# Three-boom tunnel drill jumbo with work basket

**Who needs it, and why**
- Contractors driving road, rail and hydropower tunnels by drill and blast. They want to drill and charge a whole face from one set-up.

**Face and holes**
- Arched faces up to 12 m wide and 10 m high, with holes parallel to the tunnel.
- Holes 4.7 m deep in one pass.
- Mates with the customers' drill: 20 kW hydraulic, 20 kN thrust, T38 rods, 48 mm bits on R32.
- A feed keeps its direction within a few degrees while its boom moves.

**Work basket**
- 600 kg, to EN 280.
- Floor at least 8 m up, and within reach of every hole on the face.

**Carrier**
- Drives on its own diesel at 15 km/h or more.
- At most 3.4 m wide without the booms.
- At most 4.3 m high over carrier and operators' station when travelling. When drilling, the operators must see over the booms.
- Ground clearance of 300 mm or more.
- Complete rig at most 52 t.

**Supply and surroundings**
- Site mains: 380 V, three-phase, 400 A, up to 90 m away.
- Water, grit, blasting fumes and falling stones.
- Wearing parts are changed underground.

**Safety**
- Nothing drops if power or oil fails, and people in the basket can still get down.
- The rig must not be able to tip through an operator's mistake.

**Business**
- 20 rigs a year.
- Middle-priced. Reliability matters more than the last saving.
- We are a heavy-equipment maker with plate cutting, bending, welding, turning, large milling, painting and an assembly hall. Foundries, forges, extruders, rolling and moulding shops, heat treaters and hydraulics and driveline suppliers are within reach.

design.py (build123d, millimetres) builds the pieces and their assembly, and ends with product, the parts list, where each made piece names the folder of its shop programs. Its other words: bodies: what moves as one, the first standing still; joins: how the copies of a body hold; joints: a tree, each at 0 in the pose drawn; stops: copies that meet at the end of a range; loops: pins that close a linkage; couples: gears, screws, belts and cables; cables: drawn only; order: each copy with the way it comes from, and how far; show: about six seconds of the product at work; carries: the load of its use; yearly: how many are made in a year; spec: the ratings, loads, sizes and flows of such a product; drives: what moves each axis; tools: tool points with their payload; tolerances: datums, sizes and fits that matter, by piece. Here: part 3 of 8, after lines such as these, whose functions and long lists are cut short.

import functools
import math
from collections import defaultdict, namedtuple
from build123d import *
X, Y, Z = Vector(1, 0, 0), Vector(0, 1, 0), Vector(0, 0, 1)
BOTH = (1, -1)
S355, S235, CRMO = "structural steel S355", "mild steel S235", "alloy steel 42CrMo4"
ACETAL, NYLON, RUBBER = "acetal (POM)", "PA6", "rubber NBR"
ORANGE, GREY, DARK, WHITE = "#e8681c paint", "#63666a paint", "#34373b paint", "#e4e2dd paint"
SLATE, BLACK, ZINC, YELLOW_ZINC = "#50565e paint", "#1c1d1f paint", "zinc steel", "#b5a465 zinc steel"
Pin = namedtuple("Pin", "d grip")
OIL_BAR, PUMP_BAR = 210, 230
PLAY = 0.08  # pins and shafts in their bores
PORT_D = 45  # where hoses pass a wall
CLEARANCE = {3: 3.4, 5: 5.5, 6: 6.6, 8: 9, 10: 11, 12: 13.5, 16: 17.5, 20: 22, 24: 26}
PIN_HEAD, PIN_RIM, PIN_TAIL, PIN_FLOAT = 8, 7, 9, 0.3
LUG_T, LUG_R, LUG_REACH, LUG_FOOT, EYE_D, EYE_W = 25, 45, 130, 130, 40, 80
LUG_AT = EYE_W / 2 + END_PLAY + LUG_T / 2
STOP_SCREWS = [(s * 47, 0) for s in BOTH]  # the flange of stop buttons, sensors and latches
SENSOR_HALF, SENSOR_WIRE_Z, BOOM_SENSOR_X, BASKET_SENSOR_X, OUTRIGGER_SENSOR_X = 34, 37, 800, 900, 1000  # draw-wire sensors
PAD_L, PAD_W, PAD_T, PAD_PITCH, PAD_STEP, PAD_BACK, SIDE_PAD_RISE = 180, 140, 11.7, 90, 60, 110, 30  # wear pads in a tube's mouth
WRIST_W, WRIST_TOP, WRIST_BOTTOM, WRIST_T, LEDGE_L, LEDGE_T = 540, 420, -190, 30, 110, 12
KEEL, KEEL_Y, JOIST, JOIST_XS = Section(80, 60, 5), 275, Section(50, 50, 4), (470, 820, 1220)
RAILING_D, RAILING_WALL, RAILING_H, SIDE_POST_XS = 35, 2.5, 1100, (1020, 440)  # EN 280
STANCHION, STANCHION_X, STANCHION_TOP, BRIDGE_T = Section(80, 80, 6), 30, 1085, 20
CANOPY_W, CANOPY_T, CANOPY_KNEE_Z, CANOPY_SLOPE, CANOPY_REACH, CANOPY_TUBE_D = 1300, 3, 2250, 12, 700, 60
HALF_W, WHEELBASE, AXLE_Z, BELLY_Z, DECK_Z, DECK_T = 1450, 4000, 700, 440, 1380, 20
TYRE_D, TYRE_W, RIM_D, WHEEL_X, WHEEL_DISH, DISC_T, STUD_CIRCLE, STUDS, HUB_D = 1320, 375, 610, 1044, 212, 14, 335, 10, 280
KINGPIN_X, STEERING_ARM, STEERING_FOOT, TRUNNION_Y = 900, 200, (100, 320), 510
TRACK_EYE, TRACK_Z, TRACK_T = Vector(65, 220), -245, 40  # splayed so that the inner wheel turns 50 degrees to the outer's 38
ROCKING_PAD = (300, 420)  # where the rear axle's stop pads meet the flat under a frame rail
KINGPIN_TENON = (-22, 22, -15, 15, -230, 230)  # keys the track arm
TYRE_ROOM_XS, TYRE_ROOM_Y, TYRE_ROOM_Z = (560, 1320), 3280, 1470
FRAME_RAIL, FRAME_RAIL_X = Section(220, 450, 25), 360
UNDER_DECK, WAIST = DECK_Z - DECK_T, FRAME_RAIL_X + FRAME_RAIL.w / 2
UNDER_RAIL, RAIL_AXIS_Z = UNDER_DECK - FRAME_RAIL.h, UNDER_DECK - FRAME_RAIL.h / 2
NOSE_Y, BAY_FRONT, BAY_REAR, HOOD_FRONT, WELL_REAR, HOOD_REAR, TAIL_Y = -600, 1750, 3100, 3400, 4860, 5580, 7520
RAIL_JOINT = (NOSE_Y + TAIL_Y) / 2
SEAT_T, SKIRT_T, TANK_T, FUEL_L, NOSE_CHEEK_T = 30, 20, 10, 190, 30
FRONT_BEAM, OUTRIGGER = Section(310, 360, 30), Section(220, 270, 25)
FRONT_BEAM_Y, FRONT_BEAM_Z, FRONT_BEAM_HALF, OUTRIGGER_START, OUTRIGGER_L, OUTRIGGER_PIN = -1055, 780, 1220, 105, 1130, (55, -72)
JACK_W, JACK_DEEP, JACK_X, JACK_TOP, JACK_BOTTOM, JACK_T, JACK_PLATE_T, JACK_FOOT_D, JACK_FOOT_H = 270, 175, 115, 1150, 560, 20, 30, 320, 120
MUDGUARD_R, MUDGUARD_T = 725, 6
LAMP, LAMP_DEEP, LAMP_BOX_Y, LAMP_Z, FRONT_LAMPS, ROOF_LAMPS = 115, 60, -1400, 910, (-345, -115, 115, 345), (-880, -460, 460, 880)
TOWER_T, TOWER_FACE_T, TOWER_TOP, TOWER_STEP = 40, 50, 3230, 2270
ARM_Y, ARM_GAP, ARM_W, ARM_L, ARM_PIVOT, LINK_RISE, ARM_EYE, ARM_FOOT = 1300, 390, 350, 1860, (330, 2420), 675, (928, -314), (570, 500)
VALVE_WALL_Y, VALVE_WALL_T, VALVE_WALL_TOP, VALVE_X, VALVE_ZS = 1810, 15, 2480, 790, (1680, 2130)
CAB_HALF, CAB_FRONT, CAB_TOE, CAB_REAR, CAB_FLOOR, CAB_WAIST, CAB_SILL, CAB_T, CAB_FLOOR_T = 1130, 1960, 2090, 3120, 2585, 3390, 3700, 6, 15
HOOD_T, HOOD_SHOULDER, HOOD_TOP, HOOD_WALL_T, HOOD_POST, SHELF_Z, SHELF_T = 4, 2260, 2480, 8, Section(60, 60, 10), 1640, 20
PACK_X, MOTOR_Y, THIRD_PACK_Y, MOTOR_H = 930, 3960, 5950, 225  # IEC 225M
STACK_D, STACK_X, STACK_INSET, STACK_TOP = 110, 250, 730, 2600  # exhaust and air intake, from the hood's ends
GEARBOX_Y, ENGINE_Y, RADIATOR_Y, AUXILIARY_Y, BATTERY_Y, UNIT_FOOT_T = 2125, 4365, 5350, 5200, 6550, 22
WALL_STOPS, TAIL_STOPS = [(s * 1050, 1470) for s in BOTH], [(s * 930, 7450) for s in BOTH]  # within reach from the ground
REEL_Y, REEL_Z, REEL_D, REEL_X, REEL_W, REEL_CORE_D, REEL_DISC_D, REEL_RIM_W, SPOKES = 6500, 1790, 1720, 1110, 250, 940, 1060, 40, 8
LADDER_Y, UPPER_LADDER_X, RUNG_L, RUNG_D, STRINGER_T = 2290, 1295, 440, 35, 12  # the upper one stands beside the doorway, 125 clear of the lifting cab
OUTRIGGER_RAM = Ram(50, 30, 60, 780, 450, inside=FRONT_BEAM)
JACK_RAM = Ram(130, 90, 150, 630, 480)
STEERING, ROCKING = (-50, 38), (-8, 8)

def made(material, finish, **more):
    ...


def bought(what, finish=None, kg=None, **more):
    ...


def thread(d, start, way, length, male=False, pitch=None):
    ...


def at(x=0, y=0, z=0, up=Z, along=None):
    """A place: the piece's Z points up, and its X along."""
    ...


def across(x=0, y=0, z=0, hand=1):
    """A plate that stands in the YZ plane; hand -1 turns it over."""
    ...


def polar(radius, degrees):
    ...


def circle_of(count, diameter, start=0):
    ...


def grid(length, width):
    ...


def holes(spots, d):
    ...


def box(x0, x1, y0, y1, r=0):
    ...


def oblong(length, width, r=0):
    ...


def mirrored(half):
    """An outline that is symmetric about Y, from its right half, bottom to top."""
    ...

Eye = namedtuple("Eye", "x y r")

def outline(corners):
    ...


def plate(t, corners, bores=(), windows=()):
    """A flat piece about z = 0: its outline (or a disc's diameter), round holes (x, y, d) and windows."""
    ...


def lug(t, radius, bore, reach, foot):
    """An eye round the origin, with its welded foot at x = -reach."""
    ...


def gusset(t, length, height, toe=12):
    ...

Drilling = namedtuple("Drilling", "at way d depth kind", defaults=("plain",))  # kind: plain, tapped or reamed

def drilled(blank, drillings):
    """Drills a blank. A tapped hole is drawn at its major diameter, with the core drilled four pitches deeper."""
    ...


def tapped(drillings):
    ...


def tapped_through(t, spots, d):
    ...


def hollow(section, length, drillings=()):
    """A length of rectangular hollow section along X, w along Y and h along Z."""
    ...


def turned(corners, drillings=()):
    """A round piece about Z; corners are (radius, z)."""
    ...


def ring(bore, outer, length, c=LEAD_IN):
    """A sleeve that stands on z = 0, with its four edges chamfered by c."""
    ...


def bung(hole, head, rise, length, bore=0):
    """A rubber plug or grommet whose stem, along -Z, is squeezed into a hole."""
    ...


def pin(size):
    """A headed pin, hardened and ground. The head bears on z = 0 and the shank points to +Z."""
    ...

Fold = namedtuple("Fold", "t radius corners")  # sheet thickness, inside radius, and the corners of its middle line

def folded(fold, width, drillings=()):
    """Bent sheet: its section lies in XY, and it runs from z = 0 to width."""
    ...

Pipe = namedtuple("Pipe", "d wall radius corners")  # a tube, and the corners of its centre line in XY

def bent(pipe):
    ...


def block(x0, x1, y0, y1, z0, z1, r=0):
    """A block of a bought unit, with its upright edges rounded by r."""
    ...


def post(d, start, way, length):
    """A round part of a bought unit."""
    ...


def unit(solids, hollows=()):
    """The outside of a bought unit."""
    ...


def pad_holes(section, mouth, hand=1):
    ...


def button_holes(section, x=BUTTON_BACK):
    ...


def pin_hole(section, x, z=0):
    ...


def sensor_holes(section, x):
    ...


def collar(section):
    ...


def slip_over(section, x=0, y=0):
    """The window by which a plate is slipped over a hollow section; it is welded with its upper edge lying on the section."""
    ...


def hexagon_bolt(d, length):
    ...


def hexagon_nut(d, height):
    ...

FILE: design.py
def on_canopy(run, above=0):
    """A point on the canopy's slope, run from the knee of its tubes."""
    (dx, dz), (nx, nz) = polar(run, CANOPY_SLOPE), polar(above, CANOPY_SLOPE + 90)
    return STANCHION_X + dx + nx, CANOPY_KNEE_Z + dz + nz


CANOPY_TUBE = Pipe(CANOPY_TUBE_D, 4, 300, [(STANCHION_X, STANCHION_TOP + BRIDGE_T), on_canopy(0), on_canopy(CANOPY_REACH)])
CANOPY_LIFT = (CANOPY_TUBE_D + CANOPY_T) / 2
CANOPY = Fold(CANOPY_T, 250, [(-170, 1950), on_canopy(-10, CANOPY_LIFT), on_canopy(CANOPY_REACH + 50, CANOPY_LIFT)])


@made(S235, ORANGE)
def make_canopy_tube():
    return bent(CANOPY_TUBE)


def tube_plug(pipe):
    return bung(pipe.d - 2 * pipe.wall, pipe.d, 4, 15)


@bought("rubber end plug for tube 60 x 4", "#e8681c rubber", 0.04, material=RUBBER)
def make_canopy_bung():
    return tube_plug(CANOPY_TUBE)


@made(S235, ORANGE)
def make_canopy_tie():
    return ring(RAILING_D - 2 * RAILING_WALL, RAILING_D, 2 * KEEL_Y - CANOPY_TUBE_D, 0)


@made(S235, ORANGE)
def make_canopy():
    with BuildPart() as part:
        add(folded(CANOPY, CANOPY_W))
        across_sheet = part.edges().filter_by(lambda e: abs(e.length - CANOPY_T) < 0.01).sort_by(Axis.X)
        fillet(across_sheet[:2] + across_sheet[-2:], 140)
    return part.part


# ================================================================ Frame
def shifted(spots, x=0, y=0):
    return [(x + u, y + v) for u, v in spots]


def feet(spots, d, t=UNIT_FOOT_T, z=0):
    """The feet of a bought unit, and their holes."""
    return [block(x - 2 * d, x + 2 * d, y - 2 * d, y + 2 * d, z, z + t, 6) for x, y in spots], [post(CLEARANCE[d], (x, y, z), Z, t) for x, y in spots]


# Bolt patterns of the bought units, (x, y) about each one's middle
AXLE_BOLTS = [(s * FRAME_RAIL_X + x, y) for s in BOTH for x, y in grid(130, 320)]
TRUNNION_BOLTS = grid(400, 100)
GEARBOX_BOLTS, ENGINE_BOLTS, RADIATOR_BOLTS = grid(560, 320), grid(780, 760), grid(700, 230)
MOTOR_BOLTS = shifted(grid(356, 311), y=305)  # IEC 225M, from the flange
AUXILIARY_BOLTS, BATTERY_BOLTS, VALVE_BOLTS = grid(600, 430), grid(600, 400), grid(520, 200)


@made(S355, GREY)
def make_frame_rail():
    return hollow(FRAME_RAIL, RAIL_JOINT - NOSE_Y)


@made(S355, GREY, threads=tapped_through(SEAT_T, AXLE_BOLTS, 24))
def make_axle_seat():
    return plate(SEAT_T, oblong(2 * WAIST, 420), holes(AXLE_BOLTS, 24))


@made(S355, GREY, threads=tapped_through(SEAT_T, TRUNNION_BOLTS, 24))
def make_trunnion_seat():
    return plate(SEAT_T, oblong(2 * WAIST, 200, 15), holes(TRUNNION_BOLTS, 24))


GEARBOX_SEAT_BOLTS = GEARBOX_BOLTS[:2]


@made(S355, GREY, threads=tapped_through(SEAT_T, GEARBOX_SEAT_BOLTS, 20))
def make_gearbox_seat():
    return plate(SEAT_T, box(240, WAIST, -210, 210, 15), holes(GEARBOX_SEAT_BOLTS, 20))


@made(S355, GREY)
def make_frame_web():
    return plate(SEAT_T, oblong(2 * FRAME_RAIL_X - FRAME_RAIL.w, 340), [(0, 0, 240)])


@made(S355, GREY)
def make_cylinder_bearer():
    """Runs under both rails and holds the feet of the arms' cylinders; the propeller shaft passes through it."""
    (x, z), r = ARM_FOOT, ARM_FOOT[1] - BELLY_Z
    return plate(LUG_T, [Eye(x, z, r), *mirrored([(WAIST, z + r, 20), (WAIST - 30, UNDER_RAIL)]), Eye(-x, z, r)],
                 [(x, z, EYE_D), (-x, z, EYE_D), (0, AXLE_Z, 240)])


def deck(half, front, rear, d=16, spots=(), windows=()):
    return plate(DECK_T, box(-half, half, front, rear), holes(spots, d), windows)


WAIST_DECK_BOLTS = shifted(ENGINE_BOLTS, y=ENGINE_Y)
REAR_DECK_BOLTS = shifted(RADIATOR_BOLTS, y=RADIATOR_Y) + [p for s in BOTH for p in shifted(AUXILIARY_BOLTS, s * PACK_X, AUXILIARY_Y)]
THIRD_PACK_X, TAIL_SEAM, TAIL_HALF = -200, 6850, 1040
PACK_DECK_BOLTS = shifted([(y, x) for x, y in MOTOR_BOLTS], THIRD_PACK_X, THIRD_PACK_Y) + shifted(BATTERY_BOLTS, y=BATTERY_Y)


@made(S355, GREY)
def make_front_deck():
    return deck(WAIST, NOSE_Y, BAY_FRONT, windows=[box(-248, 248, 1560, 1700, 20)])


BAY_R = 150
HATCH_D, HATCH_RIM, HATCH_GASKET_T, HATCHES = 330, 45, 2.5, mirrored([(1030, 2230)])  # to clean the oil tanks
HATCH_SPOTS = circle_of(8, HATCH_D + HATCH_RIM)
HATCH_BOLTS = [spot for hatch in HATCHES for spot in shifted(HATCH_SPOTS, *hatch)]


FILLER_D, FILLER_H = 90, 60
# Each large port is a pad that is welded on all round and tapped for an ISO 6162-1 flange; a pipe under the deck reaches down into the oil.
# A main pump draws 0.9 m/s through its 63 bore; the third, with the longest hose, loses 0.1 bar in cold oil.
Port = namedtuple("Port", "bore pipe hose")
WIDE_PORT, NARROW_PORT, PORT_FLANGE, PORT_BOLTS = Port(63, 70, 78), Port(38, 45, 48), (114, 108), grid(88.9, 50.8)  # DN64 and DN38 hoses, both on DN64 flanges
PORT_PAD_T, PORT_FLANGE_T, FERRULE_L, DIP_L, STANDPIPE_THREAD, STANDPIPE_H = 25, 20, 90, 800, 18, 45
SUCTION_AT, INNER_SUCTION_AT, RETURN_AT = (790, 2560), (620, 2560), (640, 2050)
FUEL_AT = (-950, BAY_REAR - FUEL_L / 2)
DECK_PORTS = [*mirrored([(*SUCTION_AT, WIDE_PORT), (*RETURN_AT, NARROW_PORT)]), (*INNER_SUCTION_AT, NARROW_PORT), (-INNER_SUCTION_AT[0], INNER_SUCTION_AT[1], WIDE_PORT)]
STANDPIPES = [(FUEL_AT[0] - 30, FUEL_AT[1]), (FUEL_AT[0] + 30, FUEL_AT[1]), (-540, 1900)]  # fuel, its return, and oil for the emergency pump
TANK_PORTS = [(x, y, WIDE_PORT.bore) for x, y, _ in DECK_PORTS] + holes(STANDPIPES, STANDPIPE_THREAD)
FILLERS = [(1330, 1960), (-1330, 1960), (-1330, BAY_REAR - FUEL_L / 2)]


@made(S355, GREY, threads=tapped_through(DECK_T, HATCH_BOLTS, 12) + tapped_through(DECK_T, STANDPIPES, STANDPIPE_THREAD))
def make_middle_deck():
    return plate(DECK_T, mirrored([(HALF_W, BAY_FRONT, BAY_R + TANK_T), (HALF_W, BAY_REAR)]),
                 holes(FILLERS, FILLER_D - 20) + TANK_PORTS + holes(HATCHES, HATCH_D) + holes(HATCH_BOLTS, 12))


@made(S355, GREY, threads=tapped_through(PORT_PAD_T, PORT_BOLTS, 12))
def make_port_pad():
    return plate(PORT_PAD_T, oblong(PORT_FLANGE[0] + 20, PORT_FLANGE[1] + 10, 15), [(0, 0, WIDE_PORT.bore), *holes(PORT_BOLTS, 12)])


@made(S235, "steel")
def make_dip_pipe():
    return ring(WIDE_PORT.bore, WIDE_PORT.pipe, DIP_L, 0)


def ferrule_start(port):
    """Where an elbow's tube ends, looking along Y."""
    return Vector(0, port.pipe + 10, PORT_FLANGE_T + port.pipe + 5)


def hose_flange(port):
    """With its O-ring in its face; the hose is crimped in its ferrule."""
    start = ferrule_start(port)
    with BuildPart() as part:
        with Locations((0, 0, PORT_FLANGE_T / 2)):
            add(plate(PORT_FLANGE_T, oblong(*PORT_FLANGE, 15), [(0, 0, port.bore + 2), *holes(PORT_BOLTS, CLEARANCE[12])]))
        add(Plane.YZ * bent(Pipe(port.pipe, (port.pipe - port.bore) / 2, port.pipe, [(0, 0), (0, start.Z), (start.Y, start.Z)])))
        add(Plane(start - Y * 5, z_dir=Y) * ring(port.bore + 2, port.hose + 5, FERRULE_L + 5, 0))
    return part.part


@bought("90 degree hose flange ISO 6162-1 DN64 with NBR O-ring and crimped ferrule", "zinc steel", 3)
def make_wide_elbow():
    return hose_flange(WIDE_PORT)


@bought("90 degree reducing hose flange ISO 6162-1 DN64 with NBR O-ring and crimped ferrule for DN38", "zinc steel", 1.6)
def make_narrow_elbow():
    return hose_flange(NARROW_PORT)


@bought("tank standpipe M18 x 1.5 with bonded seal, hose tail and 12 mm dip tube", "zinc steel", 0.3, threads=[thread(STANDPIPE_THREAD, (0, 0, 0), -Z, 14, True)])
def make_standpipe():
    with BuildPart() as part:
        with BuildSketch():
            RegularPolygon(12, 6, major_radius=False)
        extrude(amount=12)
        add([post(STANDPIPE_THREAD, (0, 0, 0), -Z, 14), post(12, (0, 0, STANDPIPE_H), -Z, STANDPIPE_H + DIP_L + 60)])
        Hole(5)
    return part.part


@made(S235, GREY)
def make_filler_neck():
    return ring(FILLER_D - 10, FILLER_D, FILLER_H, 0)


@bought("push-in rubber filler cap with breather and dipstick, for an 80 mm neck", "black rubber", 0.3, material=RUBBER)
def make_filler_cap():
    return bung(FILLER_D - 10, FILLER_D + 10, 30, 30)


@made(S235, GREY)
def make_tank_hatch():
    return plate(TANK_T, HATCH_D + 2 * HATCH_RIM, holes(HATCH_SPOTS, CLEARANCE[12]))


@bought("NBR flange gasket 420 x 330 x 3, squeezed to 2.5", "black rubber", 0.2, material=RUBBER)
def make_hatch_gasket():
    return plate(3, HATCH_D + 2 * HATCH_RIM, [(0, 0, HATCH_D), *holes(HATCH_SPOTS, CLEARANCE[12])])


@bought("magnetic drain plug M20 with bonded seal", "zinc steel", 0.1, threads=[thread(20, (0, 0, 0), -Z, DECK_T, True)])
def make_drain_plug():
    return hexagon_bolt(20, DECK_T)


@made(S355, GREY)
def make_step_deck():
    """Cut back over each rear wheel, which comes forward and up as the axle steers and rocks."""
    half, rear, (near, far) = HALF_W - 10, HOOD_FRONT + 80, TYRE_ROOM_XS
    return plate(DECK_T, mirrored([(half, BAY_REAR), (half, rear), (far, rear), (far, TYRE_ROOM_Y, 60), (near, TYRE_ROOM_Y, 60), (near, rear)]))


@made(S355, GREY, threads=tapped_through(DECK_T, WAIST_DECK_BOLTS, 16))
def make_engine_deck():
    front = HOOD_FRONT + 80
    return plate(DECK_T, mirrored([(200, 3850, 30), (200, front), (WAIST, front), (WAIST, WELL_REAR)]), holes(WAIST_DECK_BOLTS, 16))


@made(S355, GREY, threads=tapped_through(DECK_T, REAR_DECK_BOLTS, 16))
def make_rear_deck():
    return deck(HALF_W - SKIRT_T, WELL_REAR, HOOD_REAR, spots=REAR_DECK_BOLTS)


@made(S355, GREY, threads=tapped_through(DECK_T, PACK_DECK_BOLTS, 16))
def make_pack_deck():
    return deck(TAIL_HALF, HOOD_REAR, TAIL_SEAM, spots=PACK_DECK_BOLTS)


@made(S355, GREY)
def make_reel_bracket():
    """Two carry each reel's stand over to the frame rail."""
    return gusset(DECK_T, TAIL_HALF - WAIST - 20, 360, 60)


TAIL_DECK_HOLES = [Drilling((x, y, DECK_T / 2), -Z, 5, 10, "tapped") for spot in TAIL_STOPS for x, y in shifted(STOP_SCREWS, *spot)]


@made(S355, GREY, threads=tapped(TAIL_DECK_HOLES))
def make_tail_deck():
    return drilled(deck(TAIL_HALF, TAIL_SEAM, TAIL_Y), TAIL_DECK_HOLES)


@made(S355, GREY)
def make_bumper():
    half = HALF_W - SKIRT_T
    return plate(TOWER_T, mirrored([(half, 890), (half, 1100), (TAIL_HALF + 15, 1100, 15), (TAIL_HALF, DECK_Z)]), holes([(-700, 980), (700, 980)], 80))

@made(S355, "#7d8083 paint")
def make_rear_skirt():
    end = TAIL_Y + TOWER_T
    return plate(SKIRT_T, [(4800, BELLY_Z, 30), (5470, BELLY_Z, 200), (end, 890), (end, 1100), (7130, 1100), (REEL_Y + 200, 860, 700),
                           (REEL_Y - 560, 930, 600), (5660, DECK_Z), (4580, DECK_Z)], windows=[box(5480, 5620, 540, 650, 30)])


BAY_WALL = Fold(TANK_T, BAY_R, [(WAIST, BAY_FRONT + TANK_T / 2), (HALF_W - TANK_T / 2, BAY_FRONT + TANK_T / 2), (HALF_W - TANK_T / 2, BAY_REAR)])
TANK_FLOOR = BELLY_Z + DECK_T
DRAINS, BALANCE_PORT = [(600, 2000), (600, FUEL_AT[1])], (2600, 540)
TOE_ROOM, TOE_ROOM_SILL = 150, 40  # behind the boarding ladder's rungs
TOE_RECESS = Fold(TANK_T, 15, [(x, LADDER_Y + s * (RUNG_L + TANK_T) / 2) for s in BOTH for x in (HALF_W - TANK_T, HALF_W - TOE_ROOM)[::s]])


@made(S235, GREY)
def make_tank_wall():
    """The side bays are the tanks: hydraulic oil in both, and 150 litres of fuel behind a partition in the far one."""
    return folded(BAY_WALL, UNDER_DECK - TANK_FLOOR)


@made(S235, GREY)
def make_ladder_tank_wall():
    with BuildPart() as part:
        add(make_tank_wall())
        with BuildSketch(Plane.YZ.offset(HALF_W - TANK_T)):
            add(outline(box(LADDER_Y - RUNG_L / 2, LADDER_Y + RUNG_L / 2, TOE_ROOM_SILL, UNDER_DECK - TANK_FLOOR - TOE_ROOM_SILL, 20)))
        extrude(amount=TANK_T, mode=Mode.SUBTRACT)
    return part.part


@made(S235, DARK)
def make_toe_recess():
    return folded(TOE_RECESS, UNDER_DECK - TANK_FLOOR)


@made(S355, GREY, threads=tapped_through(DECK_T, DRAINS, 20))
def make_tank_floor():
    return plate(DECK_T, [(WAIST, BAY_FRONT), (HALF_W, BAY_FRONT, BAY_R + TANK_T), (HALF_W, BAY_REAR), (WAIST, BAY_REAR)], holes(DRAINS, 20))


@made(S235, GREY)
def make_tank_side():
    return plate(TANK_T, box(BAY_FRONT + TANK_T, BAY_REAR, TANK_FLOOR, UNDER_DECK), [(*BALANCE_PORT, WIDE_PORT.bore)])


@made(S235, GREY)
def make_tank_end():
    return plate(TANK_T, box(WAIST + TANK_T, HALF_W - TANK_T, TANK_FLOOR, UNDER_DECK))


# ================================================================ Nose, outriggers and jacks
NOSE_FRONT, NOSE_BROW, NOSE_CHIN, NOSE_SKIN_T, NOSE_PORT = -1270, 1020, 540, 10, (-800, 1150)
FRONT_BEAM_HOLES = [*(Drilling((FRONT_BEAM_HALF + s * 30, 0, FRONT_BEAM.h / 2), -Z, PORT_D, FRONT_BEAM.wall) for s in BOTH),
                    *pad_holes(FRONT_BEAM, 2 * FRONT_BEAM_HALF), *pad_holes(FRONT_BEAM, 2 * PAD_BACK, -1),
                    *(h for s in BOTH for h in sensor_holes(FRONT_BEAM, FRONT_BEAM_HALF + s * OUTRIGGER_SENSOR_X)),
                    *(h for s in BOTH for h in pin_hole(FRONT_BEAM, FRONT_BEAM_HALF + s * OUTRIGGER_PIN[0], OUTRIGGER_PIN[1]))]
OUTRIGGER_ROD_X = OUTRIGGER_PIN[0] + OUTRIGGER_RAM.closed
OUTRIGGER_HOLES = button_holes(OUTRIGGER) + pin_hole(OUTRIGGER, OUTRIGGER_ROD_X - OUTRIGGER_START, OUTRIGGER_PIN[1])


@made(S355, GREY)
def make_nose_cheek():
    return plate(NOSE_CHEEK_T, [(NOSE_FRONT, NOSE_CHIN, 40), (-480, NOSE_CHIN, 80), (-260, UNDER_RAIL + 20, 80), (760, UNDER_RAIL + 20, 40), (760, DECK_Z),
                                (NOSE_Y - 30, DECK_Z, 60), (NOSE_FRONT, NOSE_BROW + 30, 60)], [(*NOSE_PORT, 60)], [slip_over(FRONT_BEAM, FRONT_BEAM_Y, FRONT_BEAM_Z)])


NOSE_SLOPE = Vector(0, NOSE_Y - NOSE_FRONT - 30, 270)  # flat enough for the middle boom to come down to the floor


@made(S235, GREY)
def make_nose_slope():
    return plate(NOSE_SKIN_T, box(-WAIST, WAIST, 0, round(NOSE_SLOPE.length)),
                 windows=[[(s * 40, 220, 20), (s * 300, 220, 20), (s * 400, 640, 20), (s * 40, 640, 20)] for s in BOTH])


@made(S235, GREY)
def make_nose_front():
    return plate(NOSE_SKIN_T, mirrored([(250, 620, 150), (400, NOSE_CHIN), (WAIST, NOSE_CHIN), (WAIST, NOSE_BROW)]), [(0, LAMP_Z + 65, 40)])


LAMP_BOX_T, LAMP_BOX_H, LAMP_BOX_HALF = 6, 190, 440
LAMP_BOX = Fold(LAMP_BOX_T, 10, [(-LAMP_BOX_HALF, NOSE_FRONT), (-LAMP_BOX_HALF, LAMP_BOX_Y), (LAMP_BOX_HALF, LAMP_BOX_Y), (LAMP_BOX_HALF, NOSE_FRONT)])
LAMP_LEAD = 32  # from a lamp's screw to its lead


def lamp_holes(xs, y, z, t):
    return [Drilling((x + dx, y - t / 2, z), Y, d, t) for x in xs for dx, d in ((0, CLEARANCE[8]), (LAMP_LEAD, 14))]


@made(S235, GREY)
def make_lamp_box():
    return folded(LAMP_BOX, LAMP_BOX_H, lamp_holes(FRONT_LAMPS, LAMP_BOX_Y, LAMP_BOX_H / 2, LAMP_BOX_T))


@made(S235, GREY)
def make_lamp_box_lid():
    return plate(LAMP_BOX_T, mirrored([(LAMP_BOX_HALF + 15, LAMP_BOX_Y - 70, 30), (LAMP_BOX_HALF + 15, NOSE_FRONT)]))


LAMP_UNIT = "LED work lamp 24 V 50 W, 115 square"


@bought(LAMP_UNIT, "black plastic", 0.8, threads=[thread(8, (0, 0, 0), Z, 20)])
def make_lamp_housing():
    h = LAMP / 2
    return unit([block(-h, h, -h, h, 0, LAMP_DEEP, 16)], [post(8, (0, 0, 0), Z, 20), block(9 - h, h - 9, 9 - h, h - 9, LAMP_DEEP - 6, LAMP_DEEP, 10)])


@bought(LAMP_UNIT, "white plastic", 0.1)
def make_lamp_lens():
    h = LAMP / 2 - 9
    return unit([block(-h, h, -h, h, LAMP_DEEP - 6, LAMP_DEEP + 3, 10)])


@made(S355, GREY, threads=tapped(FRONT_BEAM_HOLES))
def make_front_beam():
    return hollow(FRONT_BEAM, 2 * FRONT_BEAM_HALF, FRONT_BEAM_HOLES)


@made(S355, GREY)
def make_beam_collar():
    return collar(FRONT_BEAM)


@made(S355, GREY)
def make_beam_gusset():
    return gusset(DECK_T, 400, 240, 40)


@made(S355, "#7d8083 paint")
def make_outrigger():
    return hollow(OUTRIGGER, OUTRIGGER_L, OUTRIGGER_HOLES)


@made(CRMO, ZINC)
def make_front_beam_pin():
    return pin(Pin(EYE_D, FRONT_BEAM.w))


JACK_HALF = (JACK_W - JACK_T) / 2
JACK_CHANNEL = Fold(JACK_T, 30, [(JACK_DEEP, JACK_HALF), (JACK_T / 2, JACK_HALF), (JACK_T / 2, -JACK_HALF), (JACK_DEEP, -JACK_HALF)])
JACK_PLATE = [(0, -JACK_W / 2 - 8, 10), (JACK_X + 110, -JACK_W / 2 - 8, 60), (JACK_X + 110, JACK_W / 2 + 8, 60), (0, JACK_W / 2 + 8, 10)]
JACK_SCREWS = [(JACK_X, s * 40) for s in BOTH]
JACK_UNIT = f"hydraulic jack cylinder {JACK_RAM.bore}/{JACK_RAM.rod} x {JACK_RAM.stroke} with lock valve, ball end and 24 V ground pressure switch (two contacts, 10 bar), {OIL_BAR} bar"
JACK_PORT_Z = 1100
JACK_SWITCH_DROP, JACK_SWITCH_D = 20, 18  # sunk in the cap over the piston
JACK_THREADS = [thread(16, (0, y, 0), -Z, 25) for _, y in JACK_SCREWS]
JACK_BALL_D, JACK_BALL_Z, SOCKET_D, SOCKET_Z, FOOT_SCREW_Z, FOOT_TILT = 76, 102, 150, 36, 18, (-12, 12)  # from the ground


@made(S235, ORANGE)
def make_jack_channel():
    return folded(JACK_CHANNEL, JACK_TOP - JACK_BOTTOM, [Drilling((0, 0, JACK_PORT_Z - JACK_BOTTOM), X, PORT_D, JACK_T)])


@made(S355, ORANGE)
def make_jack_head():
    return plate(JACK_PLATE_T, JACK_PLATE, holes(JACK_SCREWS, CLEARANCE[16]))


@made(S355, ORANGE)
def make_jack_guide():
    return plate(JACK_PLATE_T, JACK_PLATE, [(JACK_X, 0, JACK_RAM.outer + 1)])


@bought(JACK_UNIT, SLATE, 30, threads=JACK_THREADS)
def make_jack_barrel():
    return unit([post(JACK_RAM.outer, (0, 0, 0), -Z, JACK_RAM.closed - 5)],
                [post(JACK_RAM.bore, (0, 0, -40), -Z, JACK_RAM.stroke + 45), post(JACK_RAM.rod + 0.2, (0, 0, -40), -Z, JACK_RAM.closed),
                 at(JACK_RAM.outer / 2, 0, -JACK_SWITCH_DROP, -X) * ring(JACK_SWITCH_D, JACK_SWITCH_D + 12, 40, 0), *bores_of(JACK_THREADS)])


@bought(JACK_UNIT, "chrome", 35)
def make_jack_rod():
    top, ball = JACK_RAM.closed - 40, JACK_BALL_Z - JACK_FOOT_H
    return unit([post(JACK_RAM.rod, (0, 0, 18), Z, top - 18), post(JACK_RAM.bore - 0.2, (0, 0, top), -Z, 45), post(50, (0, 0, ball), Z, 50),
                 Pos(0, 0, ball) * Solid.make_sphere(JACK_BALL_D / 2)])


@bought(JACK_UNIT, "#8d8e8c paint", 9, threads=[thread(16, (0, 0, SOCKET_Z), Z, 25)])
def make_jack_socket():
    return unit([post(SOCKET_D - 0.3, (0, 0, SOCKET_Z), Z, JACK_FOOT_H - SOCKET_Z)],
                [Pos(0, 0, JACK_BALL_Z) * Solid.make_sphere(JACK_BALL_D / 2 + 0.2), post(16, (0, 0, SOCKET_Z), Z, 25)])


@made(S355, "#8d8e8c paint")
def make_jack_foot():
    r, seat, hole = JACK_FOOT_D / 2 - 1, SOCKET_D / 2, CLEARANCE[16] / 2
    return turned([(15, 0), (r, 0), (r, 25), (seat + 12, 70), (seat, 70), (seat, SOCKET_Z), (hole, SOCKET_Z), (hole, FOOT_SCREW_Z), (15, FOOT_SCREW_Z)])


MUDGUARD_SWEEP = 55  # each way from the top
MUDGUARD_APEX = (MUDGUARD_R + MUDGUARD_T / 2) / math.cos(math.radians(MUDGUARD_SWEEP))
MUDGUARD_END = polar(MUDGUARD_APEX * math.sin(math.radians(MUDGUARD_SWEEP)) + 40, -MUDGUARD_SWEEP)
MUDGUARD = Fold(MUDGUARD_T, MUDGUARD_R, [(MUDGUARD_END[0], MUDGUARD_APEX + MUDGUARD_END[1]), (0, MUDGUARD_APEX), (-MUDGUARD_END[0], MUDGUARD_APEX + MUDGUARD_END[1])])


@made(S235, "#7d8083 paint")
def make_mudguard():
    return folded(MUDGUARD, HALF_W - WAIST - NOSE_CHEEK_T)


# ================================================================ Axles, wheels and driveline
FRONT_AXLE = "rigid planetary drive axle with wet disc brakes and spring-applied parking brake"
REAR_AXLE = "steering planetary drive axle on oscillating trunnions, with rocking stops, track rod and wet disc brakes"
WHEEL_UNIT = "wheel 10.00-24 with tyre 14.00-24, ten holes on 335"
STUD_SPOTS = circle_of(STUDS, STUD_CIRCLE)
FLANGE_D, FLANGE_T, FLANGE_SPOTS = 170, 15, circle_of(4, 140, 45)
HUB_BACK = WHEEL_X - DISC_T - 50
FRONT_PINION, REAR_PINION, UPPER_SHAFT_Z = 450, -600, 1135
FRONT_SHAFT_L, REAR_SHAFT_L, HALF_SHAFT_D, JOINT_R = 1400, 1000, 50, 39
AXLE_RATIO, OUTPUT_GEAR, LAY_GEAR, INPUT_GEAR = 20, 320, 158.8, 232  # top gear
AXLE_PAD = UNDER_RAIL - SEAT_T - AXLE_Z


def flange_threads(y, z, way):
    return [thread(12, (u, y, z + v), way, 29) for u, v in FLANGE_SPOTS]


def bores_of(threads):
    return [post(t["d"], t["from"], Vector(t["to"]) - Vector(t["from"]), math.dist(t["from"], t["to"])) for t in threads]


def spindle_room(x, way):
    return [post(110.2, (x, 0, 0), way, 45), post(131, Vector(x, 0, 0) + way * 20, way, 26)]


def stub_shaft(y, z, way, length, gear=80, gap=0):
    """A flanged shaft inside a bought unit, with a gear at its far end; with a gap, the room for it."""
    face = Vector(0, y, z)
    return [post(FLANGE_D + 2 * gap, face, way, 35 + gap), post(60 + 0.4 * gap, face, way, length), post(gear + 2 * gap, face + way * (length + gap), -way, 80 + 2 * gap)]


FRONT_STUB, REAR_STUB = (FRONT_PINION, 0, -Y, FRONT_PINION + 40), (REAR_PINION, 0, Y, -REAR_PINION - HALF_SHAFT_D / 2 - 1)
FRONT_AXLE_THREADS, REAR_AXLE_THREADS = flange_threads(*FRONT_STUB[:3]), flange_threads(*REAR_STUB[:3])


@bought(FRONT_AXLE, DARK, 20, threads=FRONT_AXLE_THREADS)
def make_front_pinion():
    return unit(stub_shaft(*FRONT_STUB), bores_of(FRONT_AXLE_THREADS))


@bought(REAR_AXLE, DARK, 22, threads=REAR_AXLE_THREADS)
def make_rear_pinion():
    return unit(stub_shaft(*REAR_STUB), bores_of(REAR_AXLE_THREADS))


@bought(REAR_AXLE, DARK, 30)
def make_half_shafts():
    return unit([post(HALF_SHAFT_D, (-KINGPIN_X, 0, 0), X, 2 * KINGPIN_X), *(across(s * KINGPIN_X) * Solid.make_sphere(JOINT_R) for s in BOTH)])


@bought(FRONT_AXLE, DARK, 1250)
def make_front_axle():
    return unit([block(-620, 620, -105, 105, -120, 120), post(300, (-HUB_BACK, 0, 0), X, 400), post(300, (HUB_BACK, 0, 0), -X, 400),
                 post(420, (0, -190, -40), Y, 400), post(240, (0, 0, 0), Y, 370), post(FLANGE_D, (0, 0, 0), Y, FRONT_PINION),
                 *(block(x - 100, x + 100, -195, 195, AXLE_PAD - 40, AXLE_PAD, 15) for x in (FRAME_RAIL_X, -FRAME_RAIL_X)),
                 *(block(x - 100, x + 100, -105, 105, 0, AXLE_PAD) for x in (FRAME_RAIL_X, -FRAME_RAIL_X))],
                [*(post(CLEARANCE[24], (x, y, AXLE_PAD), -Z, 40) for x, y in AXLE_BOLTS), *stub_shaft(*FRONT_STUB, gap=0.5), post(HALF_SHAFT_D + 2, (-HUB_BACK, 0, 0), X, 2 * HUB_BACK),
                 *spindle_room(HUB_BACK, -X), *spindle_room(-HUB_BACK, X)])


def wheel_hub(face, *half_shaft):
    """Along Z from the axle's end: the wheel flange, its studs and the planetary carrier."""
    return unit([post(400, (0, 0, 0.5), Z, face - 0.5), post(HUB_D, (0, 0, face), Z, 230), post(200, (0, 0, face), Z, 255), post(110, (0, 0, 1), -Z, 46),
                 post(130, (0, 0, -20.5), -Z, 25), *(post(20, (x, y, face), Z, 105 - face) for x, y in STUD_SPOTS), *half_shaft])


STUD_THREADS = [thread(20, (x, y, 105), -Z, 32, True) for x, y in STUD_SPOTS]


@bought(FRONT_AXLE, DARK, 150, threads=STUD_THREADS)
def make_front_hub():
    return wheel_hub(WHEEL_X - DISC_T - HUB_BACK, post(HALF_SHAFT_D, (0, 0, 0), -Z, HUB_BACK - 41))


@bought(REAR_AXLE, DARK, 130, threads=STUD_THREADS)
def make_rear_hub():
    return unit([wheel_hub(WHEEL_X - HUB_BACK)], [Pos(0, 0, KINGPIN_X - HUB_BACK) * Solid.make_sphere(JOINT_R + 0.3)])


def ears(x, y):
    """Two ears that reach back from an axle's line to a steering cylinder's pin."""
    return [s for z in (LUG_AT - LUG_T / 2, -LUG_AT - LUG_T / 2) for s in (block(x - 40, x + 40, 0, y, z, z + LUG_T), post(80, (x, y, z), Z, LUG_T))]


def rocking_pad(s):
    """A stop pad on the housing; it lies flat under its frame rail at the end of the rocking."""
    return Rot(0, s * ROCKING[1], 0) * block(*sorted(s * x for x in ROCKING_PAD), -65, 65, 130, UNDER_RAIL - AXLE_Z - PIN_FLOAT)


@bought(REAR_AXLE, DARK, 720)
def make_rear_axle():
    x, y = STEERING_FOOT
    return unit([block(-720, 720, -65, 65, -100, 100), post(380, (0, -200, -20), Y, 390), post(FLANGE_D, (0, REAR_PINION, 0), Y, 500),
                 post(100, (0, 0, 0), Y, TRUNNION_Y), post(FLANGE_D, (0, TRUNNION_Y - 50, 0), Y, 100), post(220, (0, 51 - TRUNNION_Y, 0), Y, 320), *ears(x, y), *ears(-x, y),
                 *(block(s * 700 - 35, s * 700 + 35, -60, 60, -200, 200) for s in BOTH), *map(rocking_pad, BOTH),
                 *(block(s * 810 - 145, s * 810 + 145, -55, 55, z, z + 59, 50) for s in BOTH for z in (141, -200))],
                [*(post(60.2, (s * KINGPIN_X, 0, -200), Z, 400) for s in BOTH), *(post(EYE_D, (s * x, y, -80), Z, 160) for s in BOTH),
                 *stub_shaft(*REAR_STUB, gap=0.5), post(HALF_SHAFT_D + 0.2, (-KINGPIN_X, 0, 0), X, 2 * KINGPIN_X)])


@bought(REAR_AXLE, DARK, 50)
def make_axle_trunnion():
    return unit([block(-240, 240, -80, 80, AXLE_PAD - 40, AXLE_PAD, 15), block(-125, 125, -50, 50, 0, AXLE_PAD), post(250, (0, -50, 0), Y, 100)],
                [post(FLANGE_D + 0.2, (0, -50, 0), Y, 100), *(post(CLEARANCE[24], (x, y, AXLE_PAD), -Z, 40) for x, y in TRUNNION_BOLTS)])


@bought(REAR_AXLE, DARK, 50)
def make_steering_knuckle():
    reach = HUB_BACK - KINGPIN_X
    return unit([post(150, (0, 0, -140), Z, 280), post(60, (0, 0, -200), Z, 400), at(along=TRACK_EYE) * block(*KINGPIN_TENON),
                 post(220, (10, 0, 0), X, reach - 10), *ears(0, STEERING_ARM)],
                [post(EYE_D, (0, STEERING_ARM, -80), Z, 160), *spindle_room(reach, -X), block(-80, 35, -80, 80, -JOINT_R - 1, JOINT_R + 1)])


@bought(REAR_AXLE, DARK, 6)
def make_track_arm():
    reach = TRACK_EYE.length
    return unit([post(60, (0, 0, -200), -Z, 20), block(-45, reach + 35, -35, 35, TRACK_Z, TRACK_Z + TRACK_T, 30),
                 post(30, (reach, 0, TRACK_Z), -Z, TRACK_T + 1), post(46, (reach, 0, TRACK_Z - TRACK_T - 1), -Z, 8)], [block(*KINGPIN_TENON)])


@bought(REAR_AXLE, DARK, 16)
def make_track_rod():
    span, z = 2 * (KINGPIN_X + TRACK_EYE.X), TRACK_Z - TRACK_T - 0.5
    return unit([block(-span, 0, -22, 22, z, z + TRACK_T), *(post(64, (x, 0, z), Z, TRACK_T) for x in (0, -span))], [post(30.2, (x, 0, z), Z, TRACK_T) for x in (0, -span)])


@bought(WHEEL_UNIT, DARK, 85)
def make_wheel_rim():
    r, near, far = RIM_D / 2, WHEEL_DISH - 140, WHEEL_DISH + 140
    return turned([(HUB_D / 2 + 0.4, 0), (215, 0), (r - 8, near), (r + 35, near), (r + 35, near + 12), (r, near + 12), (r, far - 12), (r + 35, far - 12), (r + 35, far),
                   (r - 12, far), (r - 12, near + 16), (210, DISC_T), (HUB_D / 2 + 0.4, DISC_T)], [Drilling((x, y, 0), Z, CLEARANCE[20], DISC_T) for x, y in STUD_SPOTS])


@bought(WHEEL_UNIT, "black rubber", 190, material="rubber NR")
def make_tyre():
    r, half, bead = TYRE_D / 2, TYRE_W / 2, RIM_D / 2
    wall = [(bead, 128), (bead + 40, 128), (bead + 95, half - 20), (bead + 170, half), (r - 70, half - 5), (r - 32, half - 20), (r - 10, half - 60), (r, 50)]
    with BuildPart() as part:
        add(turned([(x, WHEEL_DISH - z) for x, z in wall] + [(x, WHEEL_DISH + z) for x, z in reversed(wall)]))
        for s in BOTH:
            with Locations((0, 0, WHEEL_DISH + s * 115)), PolarLocations(r + 10, 22, start_angle=4 * s):
                Box(120, 52, 200, rotation=(18, s * 16, 0), mode=Mode.SUBTRACT)
    return part.part


@bought("ISO4032 M20")
def make_wheel_nut():
    return hexagon_nut(20, 18)


def propeller_shaft(length):
    return unit([post(76, (0, 0, 0), Z, length), *(post(d, (0, 0, z), way, l) for z, way in ((0, Z), (length, -Z)) for d, l in ((FLANGE_D, FLANGE_T), (104, 150)))],
                [post(CLEARANCE[12], (x, y, 0), Z, length) for x, y in FLANGE_SPOTS])


@bought("flanged cardan shaft, 1400 long", BLACK, 38)
def make_front_shaft():
    return propeller_shaft(FRONT_SHAFT_L)


@bought("flanged cardan shaft, 1000 long", BLACK, 32)
def make_rear_shaft():
    return propeller_shaft(REAR_SHAFT_L)


FRONT_OUTPUT, REAR_OUTPUT = FRONT_PINION + FRONT_SHAFT_L, WHEELBASE + REAR_PINION - REAR_SHAFT_L
GEARBOX_INPUT = REAR_OUTPUT + 100
OUTPUT_STUBS = [(FRONT_OUTPUT - GEARBOX_Y, AXLE_Z, Y, 315, OUTPUT_GEAR), (REAR_OUTPUT - GEARBOX_Y, AXLE_Z, -Y, 300)]
INPUT_STUB = (GEARBOX_INPUT - GEARBOX_Y, UPPER_SHAFT_Z, -Y, 415, INPUT_GEAR)
LAYSHAFT_Z = AXLE_Z + (OUTPUT_GEAR + LAY_GEAR) / 2 + 0.1
CONVERTER_Y = GEARBOX_INPUT + REAR_SHAFT_L - ENGINE_Y
ENGINE_STUB = (CONVERTER_Y, UPPER_SHAFT_Z - DECK_Z, Y, 200)
OUTPUT_THREADS = [t for stub in OUTPUT_STUBS for t in flange_threads(*stub[:3])]
INPUT_THREADS, ENGINE_THREADS = flange_threads(*INPUT_STUB[:3]), flange_threads(*ENGINE_STUB[:3])
GEARBOX = "three-speed powershift gearbox with drop box"
ENGINE = "diesel motor, six in line, 180 kW, 950 Nm, with torque converter, oil pump for travel, starter, alternator, fuel solenoid, exhaust purifier, tailpipe, intake stack, and oil filler with dipstick led out to the near door"


def layshaft(gap=0):
    return [post(LAY_GEAR + 4 * gap, (0, -40 - gap, LAYSHAFT_Z), Y, 80 + 2 * gap), post(60 + 0.4 * gap, (0, -120 - gap, LAYSHAFT_Z), Y, 240 + 2 * gap)]


@bought(GEARBOX, DARK, 290)
def make_transmission():
    pads, bores = feet(GEARBOX_BOLTS, 20, 25, UNDER_RAIL - SEAT_T - 25)
    stubs = [*OUTPUT_STUBS, INPUT_STUB]
    return unit([block(-215, 215, -225, 225, 520, 1300, 50), block(-249, 249, -200, 200, 830, UNDER_RAIL - SEAT_T), *pads,
                 *(post(FLANGE_D, (0, y, z), way, 160) for y, z, way, *_ in stubs)], [*bores, *layshaft(0.5), *(s for stub in stubs for s in stub_shaft(*stub, gap=0.5))])


@bought(GEARBOX, DARK, 45, threads=OUTPUT_THREADS)
def make_output_shaft():
    return unit([s for stub in OUTPUT_STUBS for s in stub_shaft(*stub)], bores_of(OUTPUT_THREADS))


@bought(GEARBOX, "steel", 15)
def make_layshaft():
    return unit(layshaft())


@bought(GEARBOX, DARK, 30, threads=INPUT_THREADS)
def make_input_shaft():
    return unit(stub_shaft(*INPUT_STUB), bores_of(INPUT_THREADS))


@bought(ENGINE, "#46566a paint", 870)
def make_engine():
    pads, bores = feet(ENGINE_BOLTS, 16)
    low = UPPER_SHAFT_Z - DECK_Z
    stacks = [(x, y - ENGINE_Y, STACK_TOP - DECK_Z) for x, y in ((-STACK_X, HOOD_REAR - STACK_INSET), (STACK_X, HOOD_FRONT + STACK_INSET))]
    return unit([block(-170, 170, -480, 560, 30, 200, 30), block(-230, 230, -500, 600, 200, 640, 30), block(-150, 150, -480, 580, 640, 830, 40),
                 post(520, (0, -500, 300), -Y, 200), block(-150, 150, CONVERTER_Y + 60, -560, low - 110, 300, 30), post(FLANGE_D, (0, CONVERTER_Y, low), Y, 80),
                 post(130, (210, -420, 690), Y, 940), post(220, (-250, -250, 830), Y, 800), post(200, (230, -350, 880), Y, 450), post(90, (200, -100, 700), Z, 150),
                 post(120, (0, 600, 480), Y, 200), post(620, (0, 790, 480), Y, 60), *pads, *(block(-370, 370, y - 30, y + 30, 0, 220) for y in (-380, 380)),
                 *(post(STACK_D, mouth, -Z, 350) for mouth in stacks), post(40, (200, 415, 580), Vector(12, 0, 1), 1000)],
                [*bores, *stub_shaft(*ENGINE_STUB, gap=0.5), *(post(STACK_D - 6, mouth, -Z, 300) for mouth in stacks)])


@bought(ENGINE, DARK, 10, threads=ENGINE_THREADS)
def make_engine_shaft():
    return unit(stub_shaft(*ENGINE_STUB), bores_of(ENGINE_THREADS))


@bought("radiator with charge air and transmission oil coolers", BLACK, 110)
def make_radiator():
    pads, bores = feet(RADIATOR_BOLTS, 16)
    return unit([block(-420, 420, -85, 85, 0, 950, 15), post(60, (0, 0, 950), Z, 35), *pads], bores + [block(-370, 370, 70, 90, 90, 860)])


# ================================================================ Power packs and services
MOTOR_FLANGE_D, MOTOR_FLANGE_T, MOTOR_SPIGOT_D, PUMP_SPOTS = 450, 22, 350, circle_of(8, 400, 22.5)  # IEC flange FF400
BELL_THREADS = [thread(16, (x, 0, z), -Y, 32) for x, z in PUMP_SPOTS]


@bought("IEC motor 225M B35, 55 kW, 1475 rpm, 380/660 V", "#3f5f7d paint", 380)
def make_main_motor():
    """Along +Y from its flange."""
    pads, bores = feet(MOTOR_BOLTS, 16)
    fins = [Pos(0, 0, MOTOR_H) * Rot(0, a, 0) * block(-4, 4, 200, 410, 0, 215) for a in range(-120, 121, 20)]
    return unit([post(MOTOR_FLANGE_D, (0, 0, MOTOR_H), Y, MOTOR_FLANGE_T), post(MOTOR_SPIGOT_D - PLAY, (0, 0, MOTOR_H), -Y, 5),
                 post(320, (0, 0, MOTOR_H), Y, 560), post(390, (0, 200, MOTOR_H), Y, 210), post(430, (0, 520, MOTOR_H), Y, 200),
                 post(60, (0, 0, MOTOR_H), -Y, 140), block(-100, 100, 200, 410, MOTOR_H, 540, 15), block(-150, 150, 115, 495, 0, 130), *fins, *pads],
                bores + [post(18.5, (x, 0, MOTOR_H + z), Y, MOTOR_FLANGE_T) for x, z in PUMP_SPOTS])


@bought("load-sensing piston pump 100 cm3 and gear pump, 230 bar, with bell housing and keyed coupling for IEC 225", BLACK, 120, threads=BELL_THREADS)
def make_main_pump():
    return unit([post(MOTOR_FLANGE_D, (0, 0, 0), -Y, 32), post(300, (0, 0, 0), -Y, 180), block(-110, 110, -390, -180, -110, 130, 30), post(140, (0, -390, 0), -Y, 70)],
                [post(60, (0, 0, 0), -Y, 142), post(MOTOR_SPIGOT_D, (0, 0, 0), -Y, 6), *bores_of(BELL_THREADS)])


def skid():
    return block(-335, 335, -250, 250, 0, UNIT_FOOT_T, 20), [post(CLEARANCE[16], (x, y, 0), Z, UNIT_FOOT_T) for x, y in AUXILIARY_BOLTS]


@bought("screw compressor 1 m3/min at 8 bar, 7.5 kW 380 V, with receiver and three drill lubricators", "#3f5f7d paint", 210)
def make_compressor():
    base, bores = skid()
    return unit([base, block(-270, 270, -190, 40, 20, 560, 25), post(200, (-260, 130, 115), X, 520), *(post(80, (x, 75, 330), Z, 200) for x in (-150, 0, 150))], bores)


@bought("water booster pump 20 m3/h at 17 bar, 15 kW 380 V, with tube oil cooler", "#3f5f7d paint", 230)
def make_water_pump():
    base, bores = skid()
    return unit([base, post(200, (-100, -50, 20), Z, 400), post(310, (-100, -50, 400), Z, 430), post(170, (-260, 130, 100), X, 520), post(70, (-260, -50, 90), X, 360)], bores)


@bought("battery box 24 V, two 12 V 120 Ah batteries, with isolator and fuses for starter (400 A), emergency pump (150 A), charger (50 A) and fuse box (50 A)", "black plastic", 80)
def make_battery_box():
    pads, bores = feet(BATTERY_BOLTS, 16)
    return unit([block(-272, 272, -235, 235, 0, 260, 15), *pads], bores)


VALVE_DEEP = 150


@bought("thirteen-section load-sensing proportional valve bank with hand overrides, relief valves, return filter, water and air valve, 24 V, CAN, fused lamp outputs", "#2a2c2f paint", 60)
def make_valve_bank():
    spools = [35 * k for k in range(-6, 7)]
    return unit([block(-285, 285, -125, 125, 0, 15, 10), block(-235, 235, -75, 75, 0, VALVE_DEEP, 6), *(block(x - 15, x + 15, -165, 140, 60, 110) for x in spools)],
                [post(CLEARANCE[12], (x, y, 0), Z, 15) for x, y in VALVE_BOLTS])


VALVE_WALL_BOLTS = [p for s in BOTH for z in VALVE_ZS for p in shifted(VALVE_BOLTS, s * VALVE_X, z)]
TRAVEL_Z, TRAVEL_HALF, TRAVEL_BOLTS, FUSES_AT = 1900, 90, grid(520, 120), (-620, 1850)  # on the wall's back
INTERLOCK_AT, INTERLOCK_HALF, EMERGENCY_AT, EMERGENCY_HALF, EMERGENCY_BOLTS = (400, 1950), 90, (-400, 1980), 160, grid(145, 190)
WALL_M5 = [p for spot in (*WALL_STOPS, FUSES_AT, INTERLOCK_AT) for p in shifted(STOP_SCREWS, *spot)]
WALL_M12 = VALVE_WALL_BOLTS + shifted(TRAVEL_BOLTS, y=TRAVEL_Z) + shifted(EMERGENCY_BOLTS, *EMERGENCY_AT)


@bought("travel valve block: steering priority and shock valves, brake charging valve with two accumulators, 24 V parking brake, pilot dump and two interlock valves", "#2a2c2f paint", 38)
def make_travel_valve():
    return unit([block(-285, 285, -TRAVEL_HALF, TRAVEL_HALF, 0, 15, 10), block(-235, 235, -TRAVEL_HALF, TRAVEL_HALF, 0, 110, 6),
                 *(post(100, (s * 130, TRAVEL_HALF, 58), Y, 190) for s in BOTH)], [post(CLEARANCE[12], (x, y, 0), Z, 15) for x, y in TRAVEL_BOLTS])


def flanged_box(*bodies_):
    return unit([block(-58, 58, -34, 34, 0, 5, 6), *bodies_], [post(CLEARANCE[5], (x, y, 0), Z, 5) for x, y in STOP_SCREWS])


@bought("sealed fuse box 24 V, blade fuses 3 x 20 A", "black plastic", 0.3)
def make_fuse_box():
    return flanged_box(block(-36, 36, -60, 60, 0, 55, 6))


@bought("draw-wire length sensor 6 m with inclinometer, two channels, 24 V, CAN", "#2a2c2f paint", 0.9)
def make_length_sensor():
    return flanged_box(block(-SENSOR_HALF, SENSOR_HALF, -SENSOR_HALF, SENSOR_HALF, 0, 70, 8))


@bought("mobile safety controller PL d with two-axis inclinometer, 24 V, CAN, eight safe inputs, two safe outputs, IP67", "aluminium", 1.2)
def make_safety_controller():
    return flanged_box(block(-36, 36, -INTERLOCK_HALF, INTERLOCK_HALF, 0, 100, 6))


@bought("emergency power unit 24 V 2 kW, 5 L/min at 180 bar, with contactor, check valve and hand pump", BLACK, 14)
def make_emergency_pump():
    return unit([block(-90, 90, -120, 120, 0, 15, 10), block(-50, 50, -EMERGENCY_HALF, -20, 0, 110, 6), post(114, (0, -20, 62), Y, 200), post(20, (-35, -150, 95), Y, 400)],
                [post(CLEARANCE[12], (x, y, 0), Z, 15) for x, y in EMERGENCY_BOLTS])


@made(S235, DARK, threads=tapped_through(VALVE_WALL_T, WALL_M12, 12) + tapped_through(VALVE_WALL_T, WALL_M5, 5))
def make_valve_wall():
    return plate(VALVE_WALL_T, mirrored([(CAB_HALF, DECK_Z), (CAB_HALF, VALVE_WALL_TOP, 50), (430, VALVE_WALL_TOP, 30), (430, 2300, 30)]),
                 holes(WALL_M12, 12) + holes(WALL_M5, 5) + holes(mirrored([(VALVE_X, VALVE_ZS[1])]), 70), [box(-450, 450, 1440, 1620, 40)])


# ================================================================ Hood
HOOD_X, HOOD_PORT, COOLER_PORT = HALF_W - HOOD_T, (660, 1760), (1250, 1740)
HOOD_POST_L, HOOD_TOE, HOOD_DOOR_T, THIRD_INLET = 650, 2960, 3, (-520, 1570)
# Each side is a door that swings up until it meets the roof's lip. There two gas springs hold its 55 kg with 340 Nm against 280; shut, they lie near dead centre.
HOOD_PIVOT, HOOD_OPENS, HOOD_EAR_T, HOOD_EAR_FOOT, HOOD_EAR_BORE, HOOD_LUG_T, HOOD_LATCH = (1335, 2405), 76.2, 10, 50, 10.3, 15, (4900, 1471)
STRUT_FOOT, STRUT_HEAD, STRUT_L, STRUT_STROKE, STRUT_T, SHOULDER_L = (HOOD_X - HOOD_POST.h / 2, 1839), (1375, 2177), 585, 250, 10, 12
LATCH_SLOT_L, LATCH_SLOT_W, LATCH_T, LATCH_GRIP, LATCH_REACH, TONGUE_T = 62, 24, 8, 13, 45, 4
HOOD_POST_YS = (HOOD_FRONT + HOOD_WALL_T + HOOD_POST.w / 2, HOOD_REAR - HOOD_WALL_T - HOOD_POST.w / 2)
HOOD_WALL = [(HOOD_X - 8, DECK_Z), (HOOD_X - 8, HOOD_SHOULDER - 70), (1300, HOOD_SHOULDER + 60), (1300, HOOD_TOP - LEDGE_T)]
HOOD_SIDE = Fold(HOOD_DOOR_T, 120, [(HOOD_X + HOOD_DOOR_T / 2, DECK_Z + 2), (HOOD_X + HOOD_DOOR_T / 2, HOOD_SHOULDER), (1320, HOOD_SHOULDER + 110)])
HOOD_ROOF = Fold(HOOD_T, 8, [(1400, HOOD_TOP - 70), (1400, HOOD_TOP + HOOD_T / 2), (2, HOOD_TOP + HOOD_T / 2)])
HOOD_ROOF_SCREWS = (150, 1150)
LEDGE_SCREWS = [(s * x, 0) for s in BOTH for x in HOOD_ROOF_SCREWS]
HOOD_LATCH_SCREWS = shifted([(v, u) for u, v in STOP_SCREWS], *HOOD_LATCH)


@made(S235, DARK)
def make_hood_front():
    near, far = TYRE_ROOM_XS
    arch = [(near, DECK_Z), (near, TYRE_ROOM_Z, 60), (far, TYRE_ROOM_Z, 60), (far, DECK_Z)]
    ports = [box(x - 120, x + 120, z - 115, z + 100, 40) for x, z in mirrored([HOOD_PORT])]
    return plate(HOOD_WALL_T, mirrored(arch + HOOD_WALL), holes([COOLER_PORT], 170), [box(-420, 420, 1440, 1620, 40), *ports])


@made(S235, DARK)
def make_hood_back():
    return plate(HOOD_WALL_T, mirrored(HOOD_WALL), holes([THIRD_INLET], WIDE_PORT.hose + 22),
                 [*(box(-380, 380, z, z + 60, 25) for z in range(1520, 2300, 100)), *(box(x, x + 130, 1720, 2340, 40) for x in (450, -580))])


@made(S235, DARK)
def make_hood_post():
    return hollow(HOOD_POST, HOOD_POST_L)


@made(S235, DARK, threads=tapped_through(LEDGE_T, LEDGE_SCREWS, 10))
def make_hood_ledge():
    return plate(LEDGE_T, oblong(2600, 2 * (HOOD_POST_YS[0] - HOOD_FRONT)), holes(LEDGE_SCREWS, 10))


def hood_side():
    """The section lies in XY and the panel runs along -Z as the carrier's Y, with a flared toe and the wheel's arch."""
    rear, toe, front = HOOD_REAR, HOOD_TOE, HOOD_FRONT - 20
    with BuildPart() as part:
        with Locations((0, 0, -rear)):
            add(folded(HOOD_SIDE, rear - toe))
        with BuildSketch(Plane((1200, 0, 0), x_dir=-Z, z_dir=X)):
            add(outline([(toe - 10, DECK_Z + 20), (toe, DECK_Z + 20), (front, 1800, 400), (front, HOOD_TOP), (toe - 10, HOOD_TOP)]))
            add(outline([(WHEELBASE - 460, DECK_Z - 20), (WHEELBASE + 460, DECK_Z - 20), (WHEELBASE + 350, 1480, 60), (WHEELBASE - 350, 1480, 60)]))
            with Locations(HOOD_LATCH):
                RectangleRounded(LATCH_SLOT_W, LATCH_SLOT_L, 5)
            with Locations(HOOD_LATCH_SCREWS):
                Circle(5 / 2)
        extrude(amount=300, mode=Mode.SUBTRACT)
    return part.part


def latch_threads(s):
    return [thread(5, (HOOD_X + HOOD_DOOR_T, z, -s * y), -X, HOOD_DOOR_T) for y, z in HOOD_LATCH_SCREWS]


@made(S235, ORANGE, threads=latch_threads(1))
def make_near_hood_side():
    return hood_side()

@made(S235, ORANGE, threads=latch_threads(-1))
def make_far_hood_side():
    with BuildPart() as part:
        add(hood_side())
        mirror(about=Plane.XY, mode=Mode.REPLACE)
    return part.part


HOOD_SLOPE = (Vector(HOOD_SIDE.corners[2]) - Vector(HOOD_SIDE.corners[1])).normalized().cross(Z)  # outward from the door's shoulder


@made(S235, ORANGE)
def make_hood_ear():
    """Its foot lies on the door's shoulder, and its eye stands beyond the door's upper edge."""
    reach = (Vector(HOOD_PIVOT) - Vector(HOOD_SIDE.corners[2])).dot(HOOD_SLOPE) - HOOD_DOOR_T / 2
    return plate(HOOD_EAR_T, [(-reach, 0), Eye(0, 0, 18), (8 - reach, HOOD_EAR_FOOT), (-reach, HOOD_EAR_FOOT)], [(0, 0, HOOD_EAR_BORE)])


@made(S235, DARK, threads=tapped_through(HOOD_LUG_T, [(0, 0)], 8))
def make_hood_lug():
    """Takes the screw of a door's pivot, or of a gas spring's eye."""
    return lug(HOOD_LUG_T, 16, 8, HOOD_X - STRUT_HEAD[0], 50)


@bought(f"shoulder screw ISO 7379 10 x {SHOULDER_L}, M8", "blackened steel", 0.022, threads=[thread(8, (0, 0, 0), -Z, 13, True)])
def make_pivot_screw():
    """Its shoulder bears on z = 0."""
    with BuildPart() as part:
        add([post(8, (0, 0, 0), -Z, 13), post(10, (0, 0, 0), Z, SHOULDER_L), post(16, (0, 0, SHOULDER_L), Z, 7)])
        with BuildSketch(Plane.XY.offset(SHOULDER_L + 7)):
            RegularPolygon(2.5, 6, major_radius=False)
        extrude(amount=-4, mode=Mode.SUBTRACT)
    return part.part


STRUT_UNIT = f"gas spring with eyes 10/22, stroke {STRUT_STROKE}, length {STRUT_L}, 750 N"


def strut_half(way, solids, hollows=()):
    """With its eye at the origin, and its neck along way."""
    eye = (0, 0, -STRUT_T / 2)
    return unit([post(18, eye, Z, STRUT_T), post(9, (0, 0, 0), way, 21), *solids], [post(10.1, eye, Z, STRUT_T), *hollows])


@bought(STRUT_UNIT, "black paint", 0.19)
def make_gas_spring_tube():
    return strut_half(X, [post(22, (20, 0, 0), X, STRUT_STROKE + 42)], [post(10.2, (26, 0, 0), X, STRUT_STROKE + 42)])


@bought(STRUT_UNIT, "chrome", 0.135)
def make_gas_spring_rod():
    return strut_half(-X, [post(10, (-20, 0, 0), -X, STRUT_L - STRUT_STROKE - 48)])


LATCH_UNIT = f"quarter-turn latch with T-handle, detents and sealed flange, lockable, grip {LATCH_GRIP}"


@bought(LATCH_UNIT, "black plastic", 0.1)
def make_latch_housing():
    return unit([block(-58, 58, -18, 18, 0, LATCH_T, 16), post(30, (0, 0, 0), Z, 12)],
                [post(12.2, (0, 0, 0), Z, 12), *(post(CLEARANCE[5], (x, y, 0), Z, LATCH_T) for x, y in STOP_SCREWS)])


@bought(LATCH_UNIT, "blackened steel", 0.12)
def make_latch_handle():
    """With its spindle and tongue."""
    return unit([post(12, (0, 0, -LATCH_GRIP), Z, LATCH_GRIP + 14), post(18, (0, 0, -0.2), -Z, 2), block(-35, 35, -8, 8, 12.2, 30, 6),
                 block(-10, LATCH_REACH, -10, 10, -LATCH_GRIP - TONGUE_T, -LATCH_GRIP, 5)])
